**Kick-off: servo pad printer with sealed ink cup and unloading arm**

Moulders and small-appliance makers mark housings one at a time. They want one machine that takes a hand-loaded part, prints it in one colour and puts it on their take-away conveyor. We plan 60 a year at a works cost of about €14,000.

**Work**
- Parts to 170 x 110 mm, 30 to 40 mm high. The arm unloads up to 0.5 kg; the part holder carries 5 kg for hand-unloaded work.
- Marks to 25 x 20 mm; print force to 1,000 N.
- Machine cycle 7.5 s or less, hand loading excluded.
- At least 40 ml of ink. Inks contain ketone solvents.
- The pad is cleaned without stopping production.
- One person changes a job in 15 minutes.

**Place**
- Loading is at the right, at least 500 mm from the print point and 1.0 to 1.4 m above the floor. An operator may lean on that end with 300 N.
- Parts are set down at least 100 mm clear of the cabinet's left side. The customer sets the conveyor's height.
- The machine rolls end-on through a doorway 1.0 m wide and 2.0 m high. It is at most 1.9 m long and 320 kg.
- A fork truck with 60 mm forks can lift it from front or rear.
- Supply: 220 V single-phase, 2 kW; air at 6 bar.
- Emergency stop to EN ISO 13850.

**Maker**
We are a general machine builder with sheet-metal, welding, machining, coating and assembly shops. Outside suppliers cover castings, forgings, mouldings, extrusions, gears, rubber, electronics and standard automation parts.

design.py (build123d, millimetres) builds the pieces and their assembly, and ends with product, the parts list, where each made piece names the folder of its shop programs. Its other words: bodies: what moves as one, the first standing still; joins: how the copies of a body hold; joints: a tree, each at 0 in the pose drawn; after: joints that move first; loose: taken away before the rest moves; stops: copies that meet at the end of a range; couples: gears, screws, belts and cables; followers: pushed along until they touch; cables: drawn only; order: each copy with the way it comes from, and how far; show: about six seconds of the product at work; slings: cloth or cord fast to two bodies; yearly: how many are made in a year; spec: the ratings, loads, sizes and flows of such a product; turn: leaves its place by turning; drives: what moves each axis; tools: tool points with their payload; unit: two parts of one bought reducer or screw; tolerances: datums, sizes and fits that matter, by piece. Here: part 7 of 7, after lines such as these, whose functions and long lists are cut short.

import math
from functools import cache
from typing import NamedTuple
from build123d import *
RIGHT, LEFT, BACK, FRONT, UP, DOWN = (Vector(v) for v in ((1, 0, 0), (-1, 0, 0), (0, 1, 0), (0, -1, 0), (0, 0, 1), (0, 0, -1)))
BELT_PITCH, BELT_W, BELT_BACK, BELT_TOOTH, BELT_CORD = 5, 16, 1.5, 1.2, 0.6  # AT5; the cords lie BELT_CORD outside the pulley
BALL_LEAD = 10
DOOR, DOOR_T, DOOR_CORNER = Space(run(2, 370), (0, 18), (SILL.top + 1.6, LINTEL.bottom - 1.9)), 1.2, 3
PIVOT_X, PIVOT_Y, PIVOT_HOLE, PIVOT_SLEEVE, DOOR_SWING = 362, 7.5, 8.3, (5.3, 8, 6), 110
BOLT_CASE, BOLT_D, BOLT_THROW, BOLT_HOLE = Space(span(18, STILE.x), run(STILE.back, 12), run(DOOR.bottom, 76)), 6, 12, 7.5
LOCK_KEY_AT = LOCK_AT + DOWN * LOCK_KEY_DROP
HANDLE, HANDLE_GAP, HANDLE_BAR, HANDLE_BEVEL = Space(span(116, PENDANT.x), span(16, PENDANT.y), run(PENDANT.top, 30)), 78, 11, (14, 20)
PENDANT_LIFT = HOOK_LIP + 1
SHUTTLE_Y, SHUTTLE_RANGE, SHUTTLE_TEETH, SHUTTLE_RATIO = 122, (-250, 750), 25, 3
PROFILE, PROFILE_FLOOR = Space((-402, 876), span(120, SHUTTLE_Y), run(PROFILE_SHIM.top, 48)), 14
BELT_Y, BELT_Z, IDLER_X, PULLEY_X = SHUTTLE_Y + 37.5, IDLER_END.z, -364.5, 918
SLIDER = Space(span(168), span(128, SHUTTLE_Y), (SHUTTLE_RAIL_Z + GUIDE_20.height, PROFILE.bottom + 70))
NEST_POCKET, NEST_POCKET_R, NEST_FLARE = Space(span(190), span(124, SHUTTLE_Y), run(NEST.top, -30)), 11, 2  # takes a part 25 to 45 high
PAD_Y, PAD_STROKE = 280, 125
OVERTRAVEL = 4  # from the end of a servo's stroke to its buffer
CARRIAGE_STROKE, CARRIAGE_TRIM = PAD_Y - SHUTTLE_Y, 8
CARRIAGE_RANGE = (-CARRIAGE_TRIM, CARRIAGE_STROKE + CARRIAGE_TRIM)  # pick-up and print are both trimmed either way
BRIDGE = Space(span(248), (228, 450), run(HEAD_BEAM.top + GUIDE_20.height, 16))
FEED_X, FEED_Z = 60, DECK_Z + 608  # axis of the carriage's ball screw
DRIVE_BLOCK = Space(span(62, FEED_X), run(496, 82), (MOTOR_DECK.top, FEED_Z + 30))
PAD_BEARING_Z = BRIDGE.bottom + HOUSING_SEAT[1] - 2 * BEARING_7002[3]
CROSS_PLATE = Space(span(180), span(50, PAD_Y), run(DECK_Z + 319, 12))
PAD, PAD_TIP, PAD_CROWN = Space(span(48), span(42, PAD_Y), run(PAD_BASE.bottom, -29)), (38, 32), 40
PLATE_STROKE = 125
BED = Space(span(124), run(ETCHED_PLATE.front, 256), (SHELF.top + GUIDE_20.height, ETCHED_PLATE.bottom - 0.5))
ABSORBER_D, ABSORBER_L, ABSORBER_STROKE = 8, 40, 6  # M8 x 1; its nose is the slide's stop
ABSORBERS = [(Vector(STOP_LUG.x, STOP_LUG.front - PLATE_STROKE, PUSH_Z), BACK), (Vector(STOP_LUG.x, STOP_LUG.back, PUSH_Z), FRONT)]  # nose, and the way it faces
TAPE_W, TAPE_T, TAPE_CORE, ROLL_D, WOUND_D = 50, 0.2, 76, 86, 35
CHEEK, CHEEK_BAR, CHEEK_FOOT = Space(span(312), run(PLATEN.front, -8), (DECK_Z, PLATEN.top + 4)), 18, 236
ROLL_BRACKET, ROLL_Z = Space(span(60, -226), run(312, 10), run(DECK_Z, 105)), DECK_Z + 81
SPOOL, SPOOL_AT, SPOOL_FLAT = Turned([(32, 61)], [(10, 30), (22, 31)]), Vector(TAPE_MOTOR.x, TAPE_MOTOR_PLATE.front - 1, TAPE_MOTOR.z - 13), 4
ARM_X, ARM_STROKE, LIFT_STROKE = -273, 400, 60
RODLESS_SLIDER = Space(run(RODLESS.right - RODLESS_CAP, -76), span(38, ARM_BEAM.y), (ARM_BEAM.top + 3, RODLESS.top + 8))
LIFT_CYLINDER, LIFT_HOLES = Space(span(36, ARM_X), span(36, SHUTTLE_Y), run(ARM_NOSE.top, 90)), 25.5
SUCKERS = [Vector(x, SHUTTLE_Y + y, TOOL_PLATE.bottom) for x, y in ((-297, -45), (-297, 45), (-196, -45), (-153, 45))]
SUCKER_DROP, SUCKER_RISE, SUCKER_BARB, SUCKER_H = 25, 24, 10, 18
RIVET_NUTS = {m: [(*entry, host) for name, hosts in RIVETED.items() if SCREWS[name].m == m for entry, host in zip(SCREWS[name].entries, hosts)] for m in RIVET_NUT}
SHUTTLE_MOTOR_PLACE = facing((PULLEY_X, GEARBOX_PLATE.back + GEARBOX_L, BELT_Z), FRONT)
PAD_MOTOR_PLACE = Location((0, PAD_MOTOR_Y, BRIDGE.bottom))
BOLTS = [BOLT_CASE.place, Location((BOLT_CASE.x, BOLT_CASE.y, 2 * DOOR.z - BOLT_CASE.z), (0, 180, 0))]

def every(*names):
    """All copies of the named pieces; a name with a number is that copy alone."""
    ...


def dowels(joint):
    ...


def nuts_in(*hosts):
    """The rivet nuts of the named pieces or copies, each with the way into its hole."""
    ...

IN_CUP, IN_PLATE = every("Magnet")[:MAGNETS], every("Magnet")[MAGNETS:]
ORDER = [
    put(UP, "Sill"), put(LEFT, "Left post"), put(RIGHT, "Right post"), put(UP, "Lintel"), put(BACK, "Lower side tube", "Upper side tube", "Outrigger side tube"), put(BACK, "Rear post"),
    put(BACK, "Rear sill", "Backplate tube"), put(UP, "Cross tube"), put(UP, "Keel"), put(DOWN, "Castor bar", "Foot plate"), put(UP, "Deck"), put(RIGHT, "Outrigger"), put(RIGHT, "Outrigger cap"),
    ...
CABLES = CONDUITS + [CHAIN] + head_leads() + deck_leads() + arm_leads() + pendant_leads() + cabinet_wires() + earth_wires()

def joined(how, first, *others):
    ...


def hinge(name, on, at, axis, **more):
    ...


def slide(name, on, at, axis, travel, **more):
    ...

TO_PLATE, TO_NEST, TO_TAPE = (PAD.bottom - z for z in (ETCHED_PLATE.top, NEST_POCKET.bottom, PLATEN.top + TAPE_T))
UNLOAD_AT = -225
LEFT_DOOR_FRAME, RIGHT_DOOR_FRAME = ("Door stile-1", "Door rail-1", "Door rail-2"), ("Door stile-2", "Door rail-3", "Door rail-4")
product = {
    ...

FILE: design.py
    "bodies": {
        # Feet, belt tensioners and the pad's adjusters stand as set and locked; castors, fan, isolator and buttons have no joints
        # The cup counts with the frame: it floats on its two pins, and its magnets draw it onto the sliding plate
        "frame": every("Deck"),
        "shuttle": every("Shuttle block", "Slider", "Slider screw", "Cover glide", "Belt clamp", "Belt clamp screw", "Table", "Table screw", "Nest", "Nest dowel", "Nest screw"),
        "shuttle pulley": every("Shuttle pulley", "Pulley set screw-1", "Gearbox output", "Pulley bearing inner ring"),
        "shuttle rotor": every("Shuttle motor rotor", "Gearbox input"),
        "idler": every("Idler pulley", "Idler bearing outer ring"),
        "carriage": every("Bridge", "Head block", "Bridge screw", "Nut bracket", "Nut bracket screw", "Carriage ball nut", "Carriage nut screw", "Carriage post", "Carriage web", "Web top screw",
                          "Web foot screw", "Guide plate", "Pad ball bush", "Pad bush screw", "Bearing housing", "Bearing housing screw", "Pad bearing outer ring", "Pad motor stator",
                          "Pad motor screw", *every("Rod washer")[1:], "Pad motor nut", "Pad belt", "Belt guard", "Guard post", "Belt guard screw", "Home flag screw", "Proximity switch-6", "Sensor nut-6",
                          *dowels("web"), "Post foot", "Post screw", "Lower pad buffer", "Chain bracket", "Chain end-2", *every("Chain screw")[:4]),
        "carriage screw": every("Carriage ball screw", "Feed bearing inner ring", "Floating bearing inner ring", "Feed lock nut", "Coupling", "Carriage motor rotor"),
        "pad": every("Cross plate", "Pad ball nut", "Pad nut screw", "Nut housing", "Ram", "Ram foot", "Ram foot screw", "Guide rod", "Guide rod screw", "Pad bumper", "Adjuster body", "Swivel set screw",
                     "Adjuster slide", "Adjuster set screw", "Pad stem", "Stem top screw", "Stem foot screw", "Pad holder", "Pad shoe", "Pad base", "Pad base screw", "Pad inner layer", "Pad",
                     "Ram set screw", "Nut housing set screw", "Pad stop washer", "Pad stop screw"),
        "pad screw": every("Pad ball screw", "Pad screw key", "Pad bearing inner ring", "Pad lock nut", "Screw pulley", "Pulley set screw-3"),
        "pad rotor": every("Pad motor rotor", "Motor pulley", "Pulley set screw-2"),
        "plate": every("Plate bed", "Plate block", "Bed screw", "Bed lug", "Bed lug screw", "Plate piston rod", "Piston rod nut", "Backing plate", "Etched plate", "Plate clip", "Plate clip screw",
                       "Plate clamping screw", "Rod sleeve", "Rod washer-1", "Stop lug", "Plate stop pin", "Register screw", "Register pin", *IN_PLATE),
        "front absorber": ["Absorber rod-1"],
        "rear absorber": ["Absorber rod-2"],
        "tape feed": every("Spool", "Spool set screw", "Tape motor shaft", "Wound tape"),
        "tape roll": every("Roll hub", "Hub ring", "Tape roll"),
        "traverse": every("Arm carriage plate", "Arm block", "Traverse slider", "Lower link", "Lower link screw", "Upper link", "Upper link screw", "Arm carriage screw", "Arm nose", "Arm nose screw",
                          "Lift cylinder", "Lift cylinder screw", "Lift ball bush", "Lift bush screw", "Lift elbow", "Groove switch", "Tube clip-2", "Stay screw-6"),
        "lift": every("Tool plate", "Tool bar", "Lift rod", "Lift rod screw", "Lift piston rod", "Piston rod screw", "Stroke nut", "Stroke lock nut", "Rod cap",
                      "Suction stem", "Stem nut", "Suction cup", "Vacuum tee", "Feed tee"),
        "left door": every("Left door", *LEFT_DOOR_FRAME, *nuts_in(*LEFT_DOOR_FRAME), "Bolt case", "Bolt screw", "Stay screw-3", "Door earth screw-1", "Earth washer-10", "Earth lug-10"),
        "lower bolt": ["Door bolt-1"],
        "upper bolt": ["Door bolt-2"],
        "right door": every("Right door", *RIGHT_DOOR_FRAME, *nuts_in(*RIGHT_DOOR_FRAME), "Lock body", "Lock clamp", "Lock screw", "Stay screw-4", "Door earth screw-2", "Earth washer-11", "Earth lug-11"),
        "lock": every("Lock barrel", "Lock tongue", "Tongue washer", "Tongue screw"),
        "pendant": every("Pendant box", "Pendant rim", "Pendant face", "Pendant handle", "Handle screw", "Pendant screw", "Touch screen", "Screen foil", "Screen glass", "Screen screw",
                         "Emergency stop body", "Emergency stop head", "Emergency stop contacts", "Button contacts", "Start button", "Reset button", "Selector knob",
                         "Start bezel", "Reset bezel", "Selector bezel", "Conduit gland-1", "Conduit gland nut-1"),
    },
    "joins": [
        # MIG fillet welds on frame and column, TIG on the hood's corner, TIG stitches in the doors
        *joined("weld", "Left post-1", "Sill", "Lintel", "Upper side tube", "Lower side tube-2", "Foot plate-1"),
        *joined("weld", "Right post-1", "Sill", "Lintel", "Outrigger side tube", "Lower side tube-1", "Foot plate-3"),
        *joined("weld", "Rear post-1", "Rear sill", "Cross tube", "Backplate tube", "Outrigger side tube", "Lower side tube-1", "Foot plate-4"),
        *joined("weld", "Rear post-2", "Rear sill", "Cross tube", "Backplate tube", "Upper side tube", "Lower side tube-2", "Foot plate-2"),
        *joined("weld", "Cross tube-1", "Keel"),
        *joined("weld", "Lintel-1", "Keel"),
        *joined("weld", "Deck-1", "Lintel", "Cross tube", "Keel", "Upper side tube", "Outrigger side tube"),
        *joined("weld", "Outrigger-1", "Deck", "Outrigger side tube", "Outrigger cap"),
        *joined("weld", "Column front-1", "Column side", "Column top"),
        *joined("weld", "Hood-1", "Right hood side"),
        *joined("weld", "Left door-1", *LEFT_DOOR_FRAME), *joined("weld", *LEFT_DOOR_FRAME),
        *joined("weld", "Right door-1", *RIGHT_DOOR_FRAME), *joined("weld", *RIGHT_DOOR_FRAME),
        *[[f"Rivet nut M{m}-{k + 1}", host, "crimp"] for m, nuts in RIVET_NUTS.items() for k, (_, _, host) in enumerate(nuts)],
        *[join for k in (1, 2) for join in (
            [f"Castor bar-{k}", f"Lower side tube-{k}", "weld"], [f"Column side-{k}", f"Column foot-{k}", "weld"], [f"Column side-{k}", "Column top-1", "weld"],
            [f"Pad bumper-{k}", f"Guide rod-{k}", "press"])],
        *joined("press", "Idler pulley-1", "Idler bearing outer ring"),
        *joined("press", "Table-1", "Nest dowel"),  # m6 in H7: a drive fit
        *joined("press", "Carriage ball screw-1", "Floating bearing inner ring"),
        *joined("press", "Motor deck-1", "Lead grommet-1", *dowels("motor deck"), *dowels("drive block")), *joined("press", "Column top-1", *dowels("beams")),
        *joined("press", "Tie plate-1", *dowels("tie plate")), *joined("press", "Carriage web-1", *dowels("web")),
        *joined("press", "Outrigger-1", "Lead grommet-2"), *joined("press", "Outrigger side tube-1", "Lead bush"),
        *joined("press", "Shuttle pulley-1", "Pulley bearing inner ring"),
        *joined("press", "Plate bed-1", "Plate stop pin"), *joined("press", "Backing plate-1", "Register pin"),
        *joined("glue", "Guide plate-1", "Lower pad buffer"),
        *joined("press", "Ring seal-1", "Doctor ring"), *joined("press", "Tape roll-1", "Hub ring"),  # gripped by squeezed rings, and pulled off by hand
        *joined("linked", "Wound tape-1", "Spool"),
        *joined("linked", "Left door stay-1", "Stay screw-1", "Stay screw-3"), *joined("linked", "Right door stay-1", "Stay screw-2", "Stay screw-4"),  # an eye under each head
        *joined("press", "Rod cap-1", "Lift piston rod"),
        *joined("glue", "Magnet holder-1", *IN_CUP), *joined("glue", "Backing plate-1", *IN_PLATE),  # solvent-proof epoxy
        *joined("press", "Slider-1", "Cover glide"),
        *joined("overmould", "Pad inner layer-1", "Pad base"), *joined("overmould", "Pad-1", "Pad base", "Pad inner layer"),
        *joined("rests", "Tape-1", "Platen"),  # one strip with the roll and the wound tape, drawn taut over the platen
        *joined("clamp", "Coupling-1", "Carriage ball screw", "Carriage motor rotor"),
        *joined("clamp", "Gearbox input-1", "Shuttle motor rotor"),
        *joined("clamp", "DIN rail-1", "Circuit breaker", "Contactor", "Safety relay", "Power supply", "PLC", "Terminal row"),
        *joined("clamp", "Plate cylinder-1", "Band switch"), *joined("clamp", "Lift cylinder-1", "Groove switch"),
    ],

    "joints": [
        slide("shuttle", "frame", SLIDER.at, RIGHT, SHUTTLE_RANGE),
        hinge("shuttle pulley", "frame", (PULLEY_X, BELT_Y, BELT_Z), BACK),
        hinge("shuttle rotor", "frame", SHUTTLE_MOTOR_PLACE.position, BACK),
        hinge("idler", "frame", (IDLER_X, BELT_Y, BELT_Z), BACK),
        slide("carriage", "frame", BRIDGE.at, FRONT, CARRIAGE_RANGE),
        hinge("carriage screw", "frame", (FEED_X, DRIVE_BLOCK.front, FEED_Z), BACK),
        # The pad's whole stroke is free only between shuttle and cleaner; at work it lands earlier, on plate, tape or part
        slide("pad", "carriage", CROSS_PLATE.at, DOWN, (0, PAD_STROKE + OVERTRAVEL), after={"shuttle": SHUTTLE_RANGE[1], "carriage": PAD_Y - (PROFILE.back + CHEEK.front) / 2}),
        hinge("pad screw", "carriage", (0, PAD_Y, PAD_BEARING_Z), UP),
        hinge("pad rotor", "carriage", PAD_MOTOR_PLACE.position, UP),
        slide("plate", "frame", BED.at, FRONT, (0, PLATE_STROKE)),
        *[slide(name, "frame", nose, FRONT, (0, ABSORBER_STROKE)) for name, (nose, _) in zip(("front absorber", "rear absorber"), ABSORBERS)],
        hinge("tape feed", "frame", SPOOL_AT, BACK),
        hinge("tape roll", "frame", (ROLL_BRACKET.x, PAD_Y, ROLL_Z), FRONT, holds_by=["Drag washer-1", "Roll hub-1"]),  # the tape turns it, at a ratio that changes as it winds
        slide("traverse", "frame", RODLESS_SLIDER.at, LEFT, (0, ARM_STROKE)),
        slide("lift", "traverse", LIFT_CYLINDER.at, DOWN, (0, LIFT_STROKE)),
        # The pendant is lifted over the hook's lip, and then swung away forward on its conduit
        {"name": "pendant", "type": "turn-slide", "on": "frame", "moves": "pendant", "at": list(HANDLE.at + LEFT * 400), "axis": list(UP),
         "range": {"slide": [0, PENDANT_LIFT], "turn": [-70, 0]}, "after": {"pendant.slide": PENDANT_LIFT}, "loose": True},
        # Two magnetic catches hold each unlocked door shut, and its stay ends the swing
        hinge("right door", "frame", (PIVOT_X, PIVOT_Y, DOOR.z), UP, range=[0, DOOR_SWING], after={"lock": 90}),
        hinge("left door", "frame", (-PIVOT_X, PIVOT_Y, DOOR.z), UP, range=[-DOOR_SWING, 0], after={"lock": 90, "lower bolt": BOLT_THROW, "upper bolt": BOLT_THROW}),
        slide("lower bolt", "left door", BOLTS[0].position, UP, (0, BOLT_THROW), holds_by=["Bolt case-1", "Door bolt-1"]),
        slide("upper bolt", "left door", BOLTS[1].position, DOWN, (0, BOLT_THROW), holds_by=["Bolt case-2", "Door bolt-2"]),
        hinge("lock", "right door", LOCK_KEY_AT, FRONT, range=[0, 90], holds_by=["Lock body-1", "Lock barrel-1"]),
    ],
    "stops": [{"joint": "plate", "at": PLATE_STROKE, "between": ["Stop lug-1", "Absorber body-1"]}, {"joint": "plate", "at": 0, "between": ["Stop lug-1", "Absorber body-2"]},
              {"joint": "pad", "at": PAD_STROKE + OVERTRAVEL, "between": ["Nut housing-1", "Lower pad buffer-1"]}, {"joint": "lift", "at": LIFT_STROKE, "between": ["Stroke nut-1", "Lift cylinder-1"]}],
    "followers": [{"joint": "front absorber", "between": ["Absorber rod-1", "Stop lug-1"], "toward": -1}, {"joint": "rear absorber", "between": ["Absorber rod-2", "Stop lug-1"], "toward": 1}],
    "tolerances": {"together": [["Head beam", "Column top"], ["Head beam", "Motor deck"], ["Head beam", "Tie plate"], ["Motor deck", "Drive block"], ["Carriage web", "Bridge"], ["Carriage web", "Guide plate"]]},
    "slings": [["Left door stay-1", "frame", "left door"], ["Right door stay-1", "frame", "right door"]],
    "couples": [
        {"follows": "shuttle pulley", "drive": "shuttle", "ratio": 360 / (SHUTTLE_TEETH * BELT_PITCH), "between": ["Shuttle pulley-1", "Belt clamp-1"], "belt": "Shuttle belt-1"},
        {"follows": "idler", "drive": "shuttle pulley", "between": ["Idler pulley-1", "Shuttle pulley-1"], "belt": "Shuttle belt-1"},
        {"follows": "shuttle rotor", "drive": "shuttle pulley", "ratio": SHUTTLE_RATIO, "between": ["Gearbox input-1", "Gearbox output-1"], "unit": True},
        {"follows": "carriage screw", "drive": "carriage", "ratio": 360 / BALL_LEAD, "between": ["Carriage ball screw-1", "Carriage ball nut-1"], "unit": True},
        {"follows": "pad screw", "drive": "pad", "ratio": 360 / BALL_LEAD, "between": ["Pad ball screw-1", "Pad ball nut-1"], "unit": True},
        {"follows": "pad rotor", "drive": "pad screw", "between": ["Motor pulley-1", "Screw pulley-1"], "belt": "Pad belt-1"},
    ],
    "drives": [  # servos at 90% efficiency, their peaks limited by the drivers to what belts and screws bear; cylinders at 6 bar, on the weaker stroke
        {"joint": "shuttle", "by": ["Shuttle motor stator-1", "Shuttle motor rotor-1"], "rated": 170, "peak": 400, "speed": 800},
        {"joint": "carriage", "by": ["Carriage motor stator-1", "Carriage motor rotor-1"], "rated": 700, "peak": 1400, "speed": 500},
        {"joint": "pad", "by": ["Pad motor stator-1", "Pad motor rotor-1"], "rated": 1350, "peak": 2000, "speed": 500, "brake": True},
        {"joint": "plate", "by": ["Plate cylinder-1", "Plate piston rod-1"], "rated": 90, "peak": 104, "speed": 400},
        {"joint": "traverse", "by": ["Traverse cylinder-1", "Traverse slider-1"], "rated": 150, "peak": 188, "speed": 500},
        {"joint": "lift", "by": ["Lift cylinder-1", "Lift piston rod-1"], "rated": 140, "peak": 158, "speed": 300},
        {"joint": "tape feed", "by": ["Tape motor-1", "Tape motor shaft-1"], "rated": 1, "peak": 1.5, "speed": 180},
    ],
    "tools": [
        {"on": "Suction cup-1", "at": list(SUCKERS[0] + DOWN * (SUCKER_DROP + SUCKER_H)), "payload_kg": 0.5},  # the four cups share it
        {"on": "Pad-1", "at": [0, PAD_Y, PAD.bottom], "payload_kg": 0.5},  # a pad carries only ink: this is the heaviest pad
        {"on": "Nest-1", "at": [0, SHUTTLE_Y, NEST_POCKET.bottom], "payload_kg": 5},
    ],
    "order": ORDER,
    # Mains, 220 V 10 A: cord, isolator, C16 breaker, line filter; from there the 24 V supply, and through the contactor the three servo drivers.
    # 24 V, 5 A from the power supply: PLC, touch screen, safety relay, fan and, by the terminal row, all sensors.
    # Switched 24 V, 3 A from the safety relay. Instant contacts: dump valve and the drivers' quick-stop inputs.
    # Contacts delayed by 0.3 s: contactor coil, the drivers' safe-torque-off inputs and output board (pad brake, tape motor, four valves).
    # Each servo has its own driver, with a motor lead (1.5 mm2, 16.9 A peak) and an encoder lead; those of the head run in the two conduits.
    # The pad's motor, encoder, brake and home switch leads are of chain grade, and cross the carriage's stroke in the cable chain. Its driver switches the brake's relay.
    # Six proximity switches, six reed switches, tape sensor, tape encoder, vacuum switch and pressure switch reach the PLC by the terminal row.
    # With Start, Selector, the safety relay's status and each driver's alarm and in-position signals they take 25 of its 36 inputs.
    # The stop button's two channels run in the pendant's conduit to the safety relay: the cylinders are vented and the servos brake; then torque and mains are cut and the pad's brake sets.
    # Only Reset, in series with the contactor's mirror contact, arms the relay again; the PLC has dropped its outputs by then, and waits for Start.
    # Earth: the cord's core ends on the earth bar, which has a wire to deck, column, each panel and door, the drivers, the filter and the supply.
    # Air, 6 bar: filter regulator, dump valve, manifold; from there through throttles to the three cylinders.
    # The vacuum's valve is fed from ahead of the dump valve and stands open without power; from there through the ejector to the four cups.
    "cables": CABLES,
    "show": [
        {"move": {"shuttle": 600, "plate": PLATE_STROKE}, "seconds": 0.9},
        {"move": {"pad": TO_PLATE}, "seconds": 0.3},
        {"move": {"pad": 0}, "seconds": 0.3},
        {"move": {"shuttle": 0, "plate": 0, "carriage": CARRIAGE_STROKE}, "seconds": 0.9},
        {"move": {"pad": TO_NEST}, "seconds": 0.3},
        {"move": {"pad": 0}, "seconds": 0.3},
        {"move": {"shuttle": UNLOAD_AT, "carriage": 0}, "seconds": 0.5},
        {"move": {"lift": LIFT_STROKE, "pad": TO_TAPE}, "seconds": 0.4},
        {"move": {"lift": 0, "pad": 0}, "seconds": 0.4},
        {"move": {"traverse": ARM_STROKE, "shuttle": 0, "tape feed": 160, "tape roll": round(160 * WOUND_D / ROLL_D)}, "seconds": 0.9},
        {"move": {"lift": LIFT_STROKE}, "seconds": 0.3},
        {"move": {"lift": 0, "traverse": 0}, "seconds": 0.9},
    ],
    "spec": {
        "grams": 245000,
        "volts": 220, "watts": 2000,
        "flows": [{"of": "air", "bar": 0.6, "in": list(point + DOWN * (SUCKER_DROP + SUCKER_H - 2)), "out": list(point + UP * (SUCKER_RISE - 1)), "bore": 2} for point in SUCKERS[:1]],
        "loads": [{"on": "Nest-1", "newtons": 1000, "way": list(DOWN)}, {"on": "Pad holder-1", "newtons": 1000, "way": list(UP)}],
    },
}
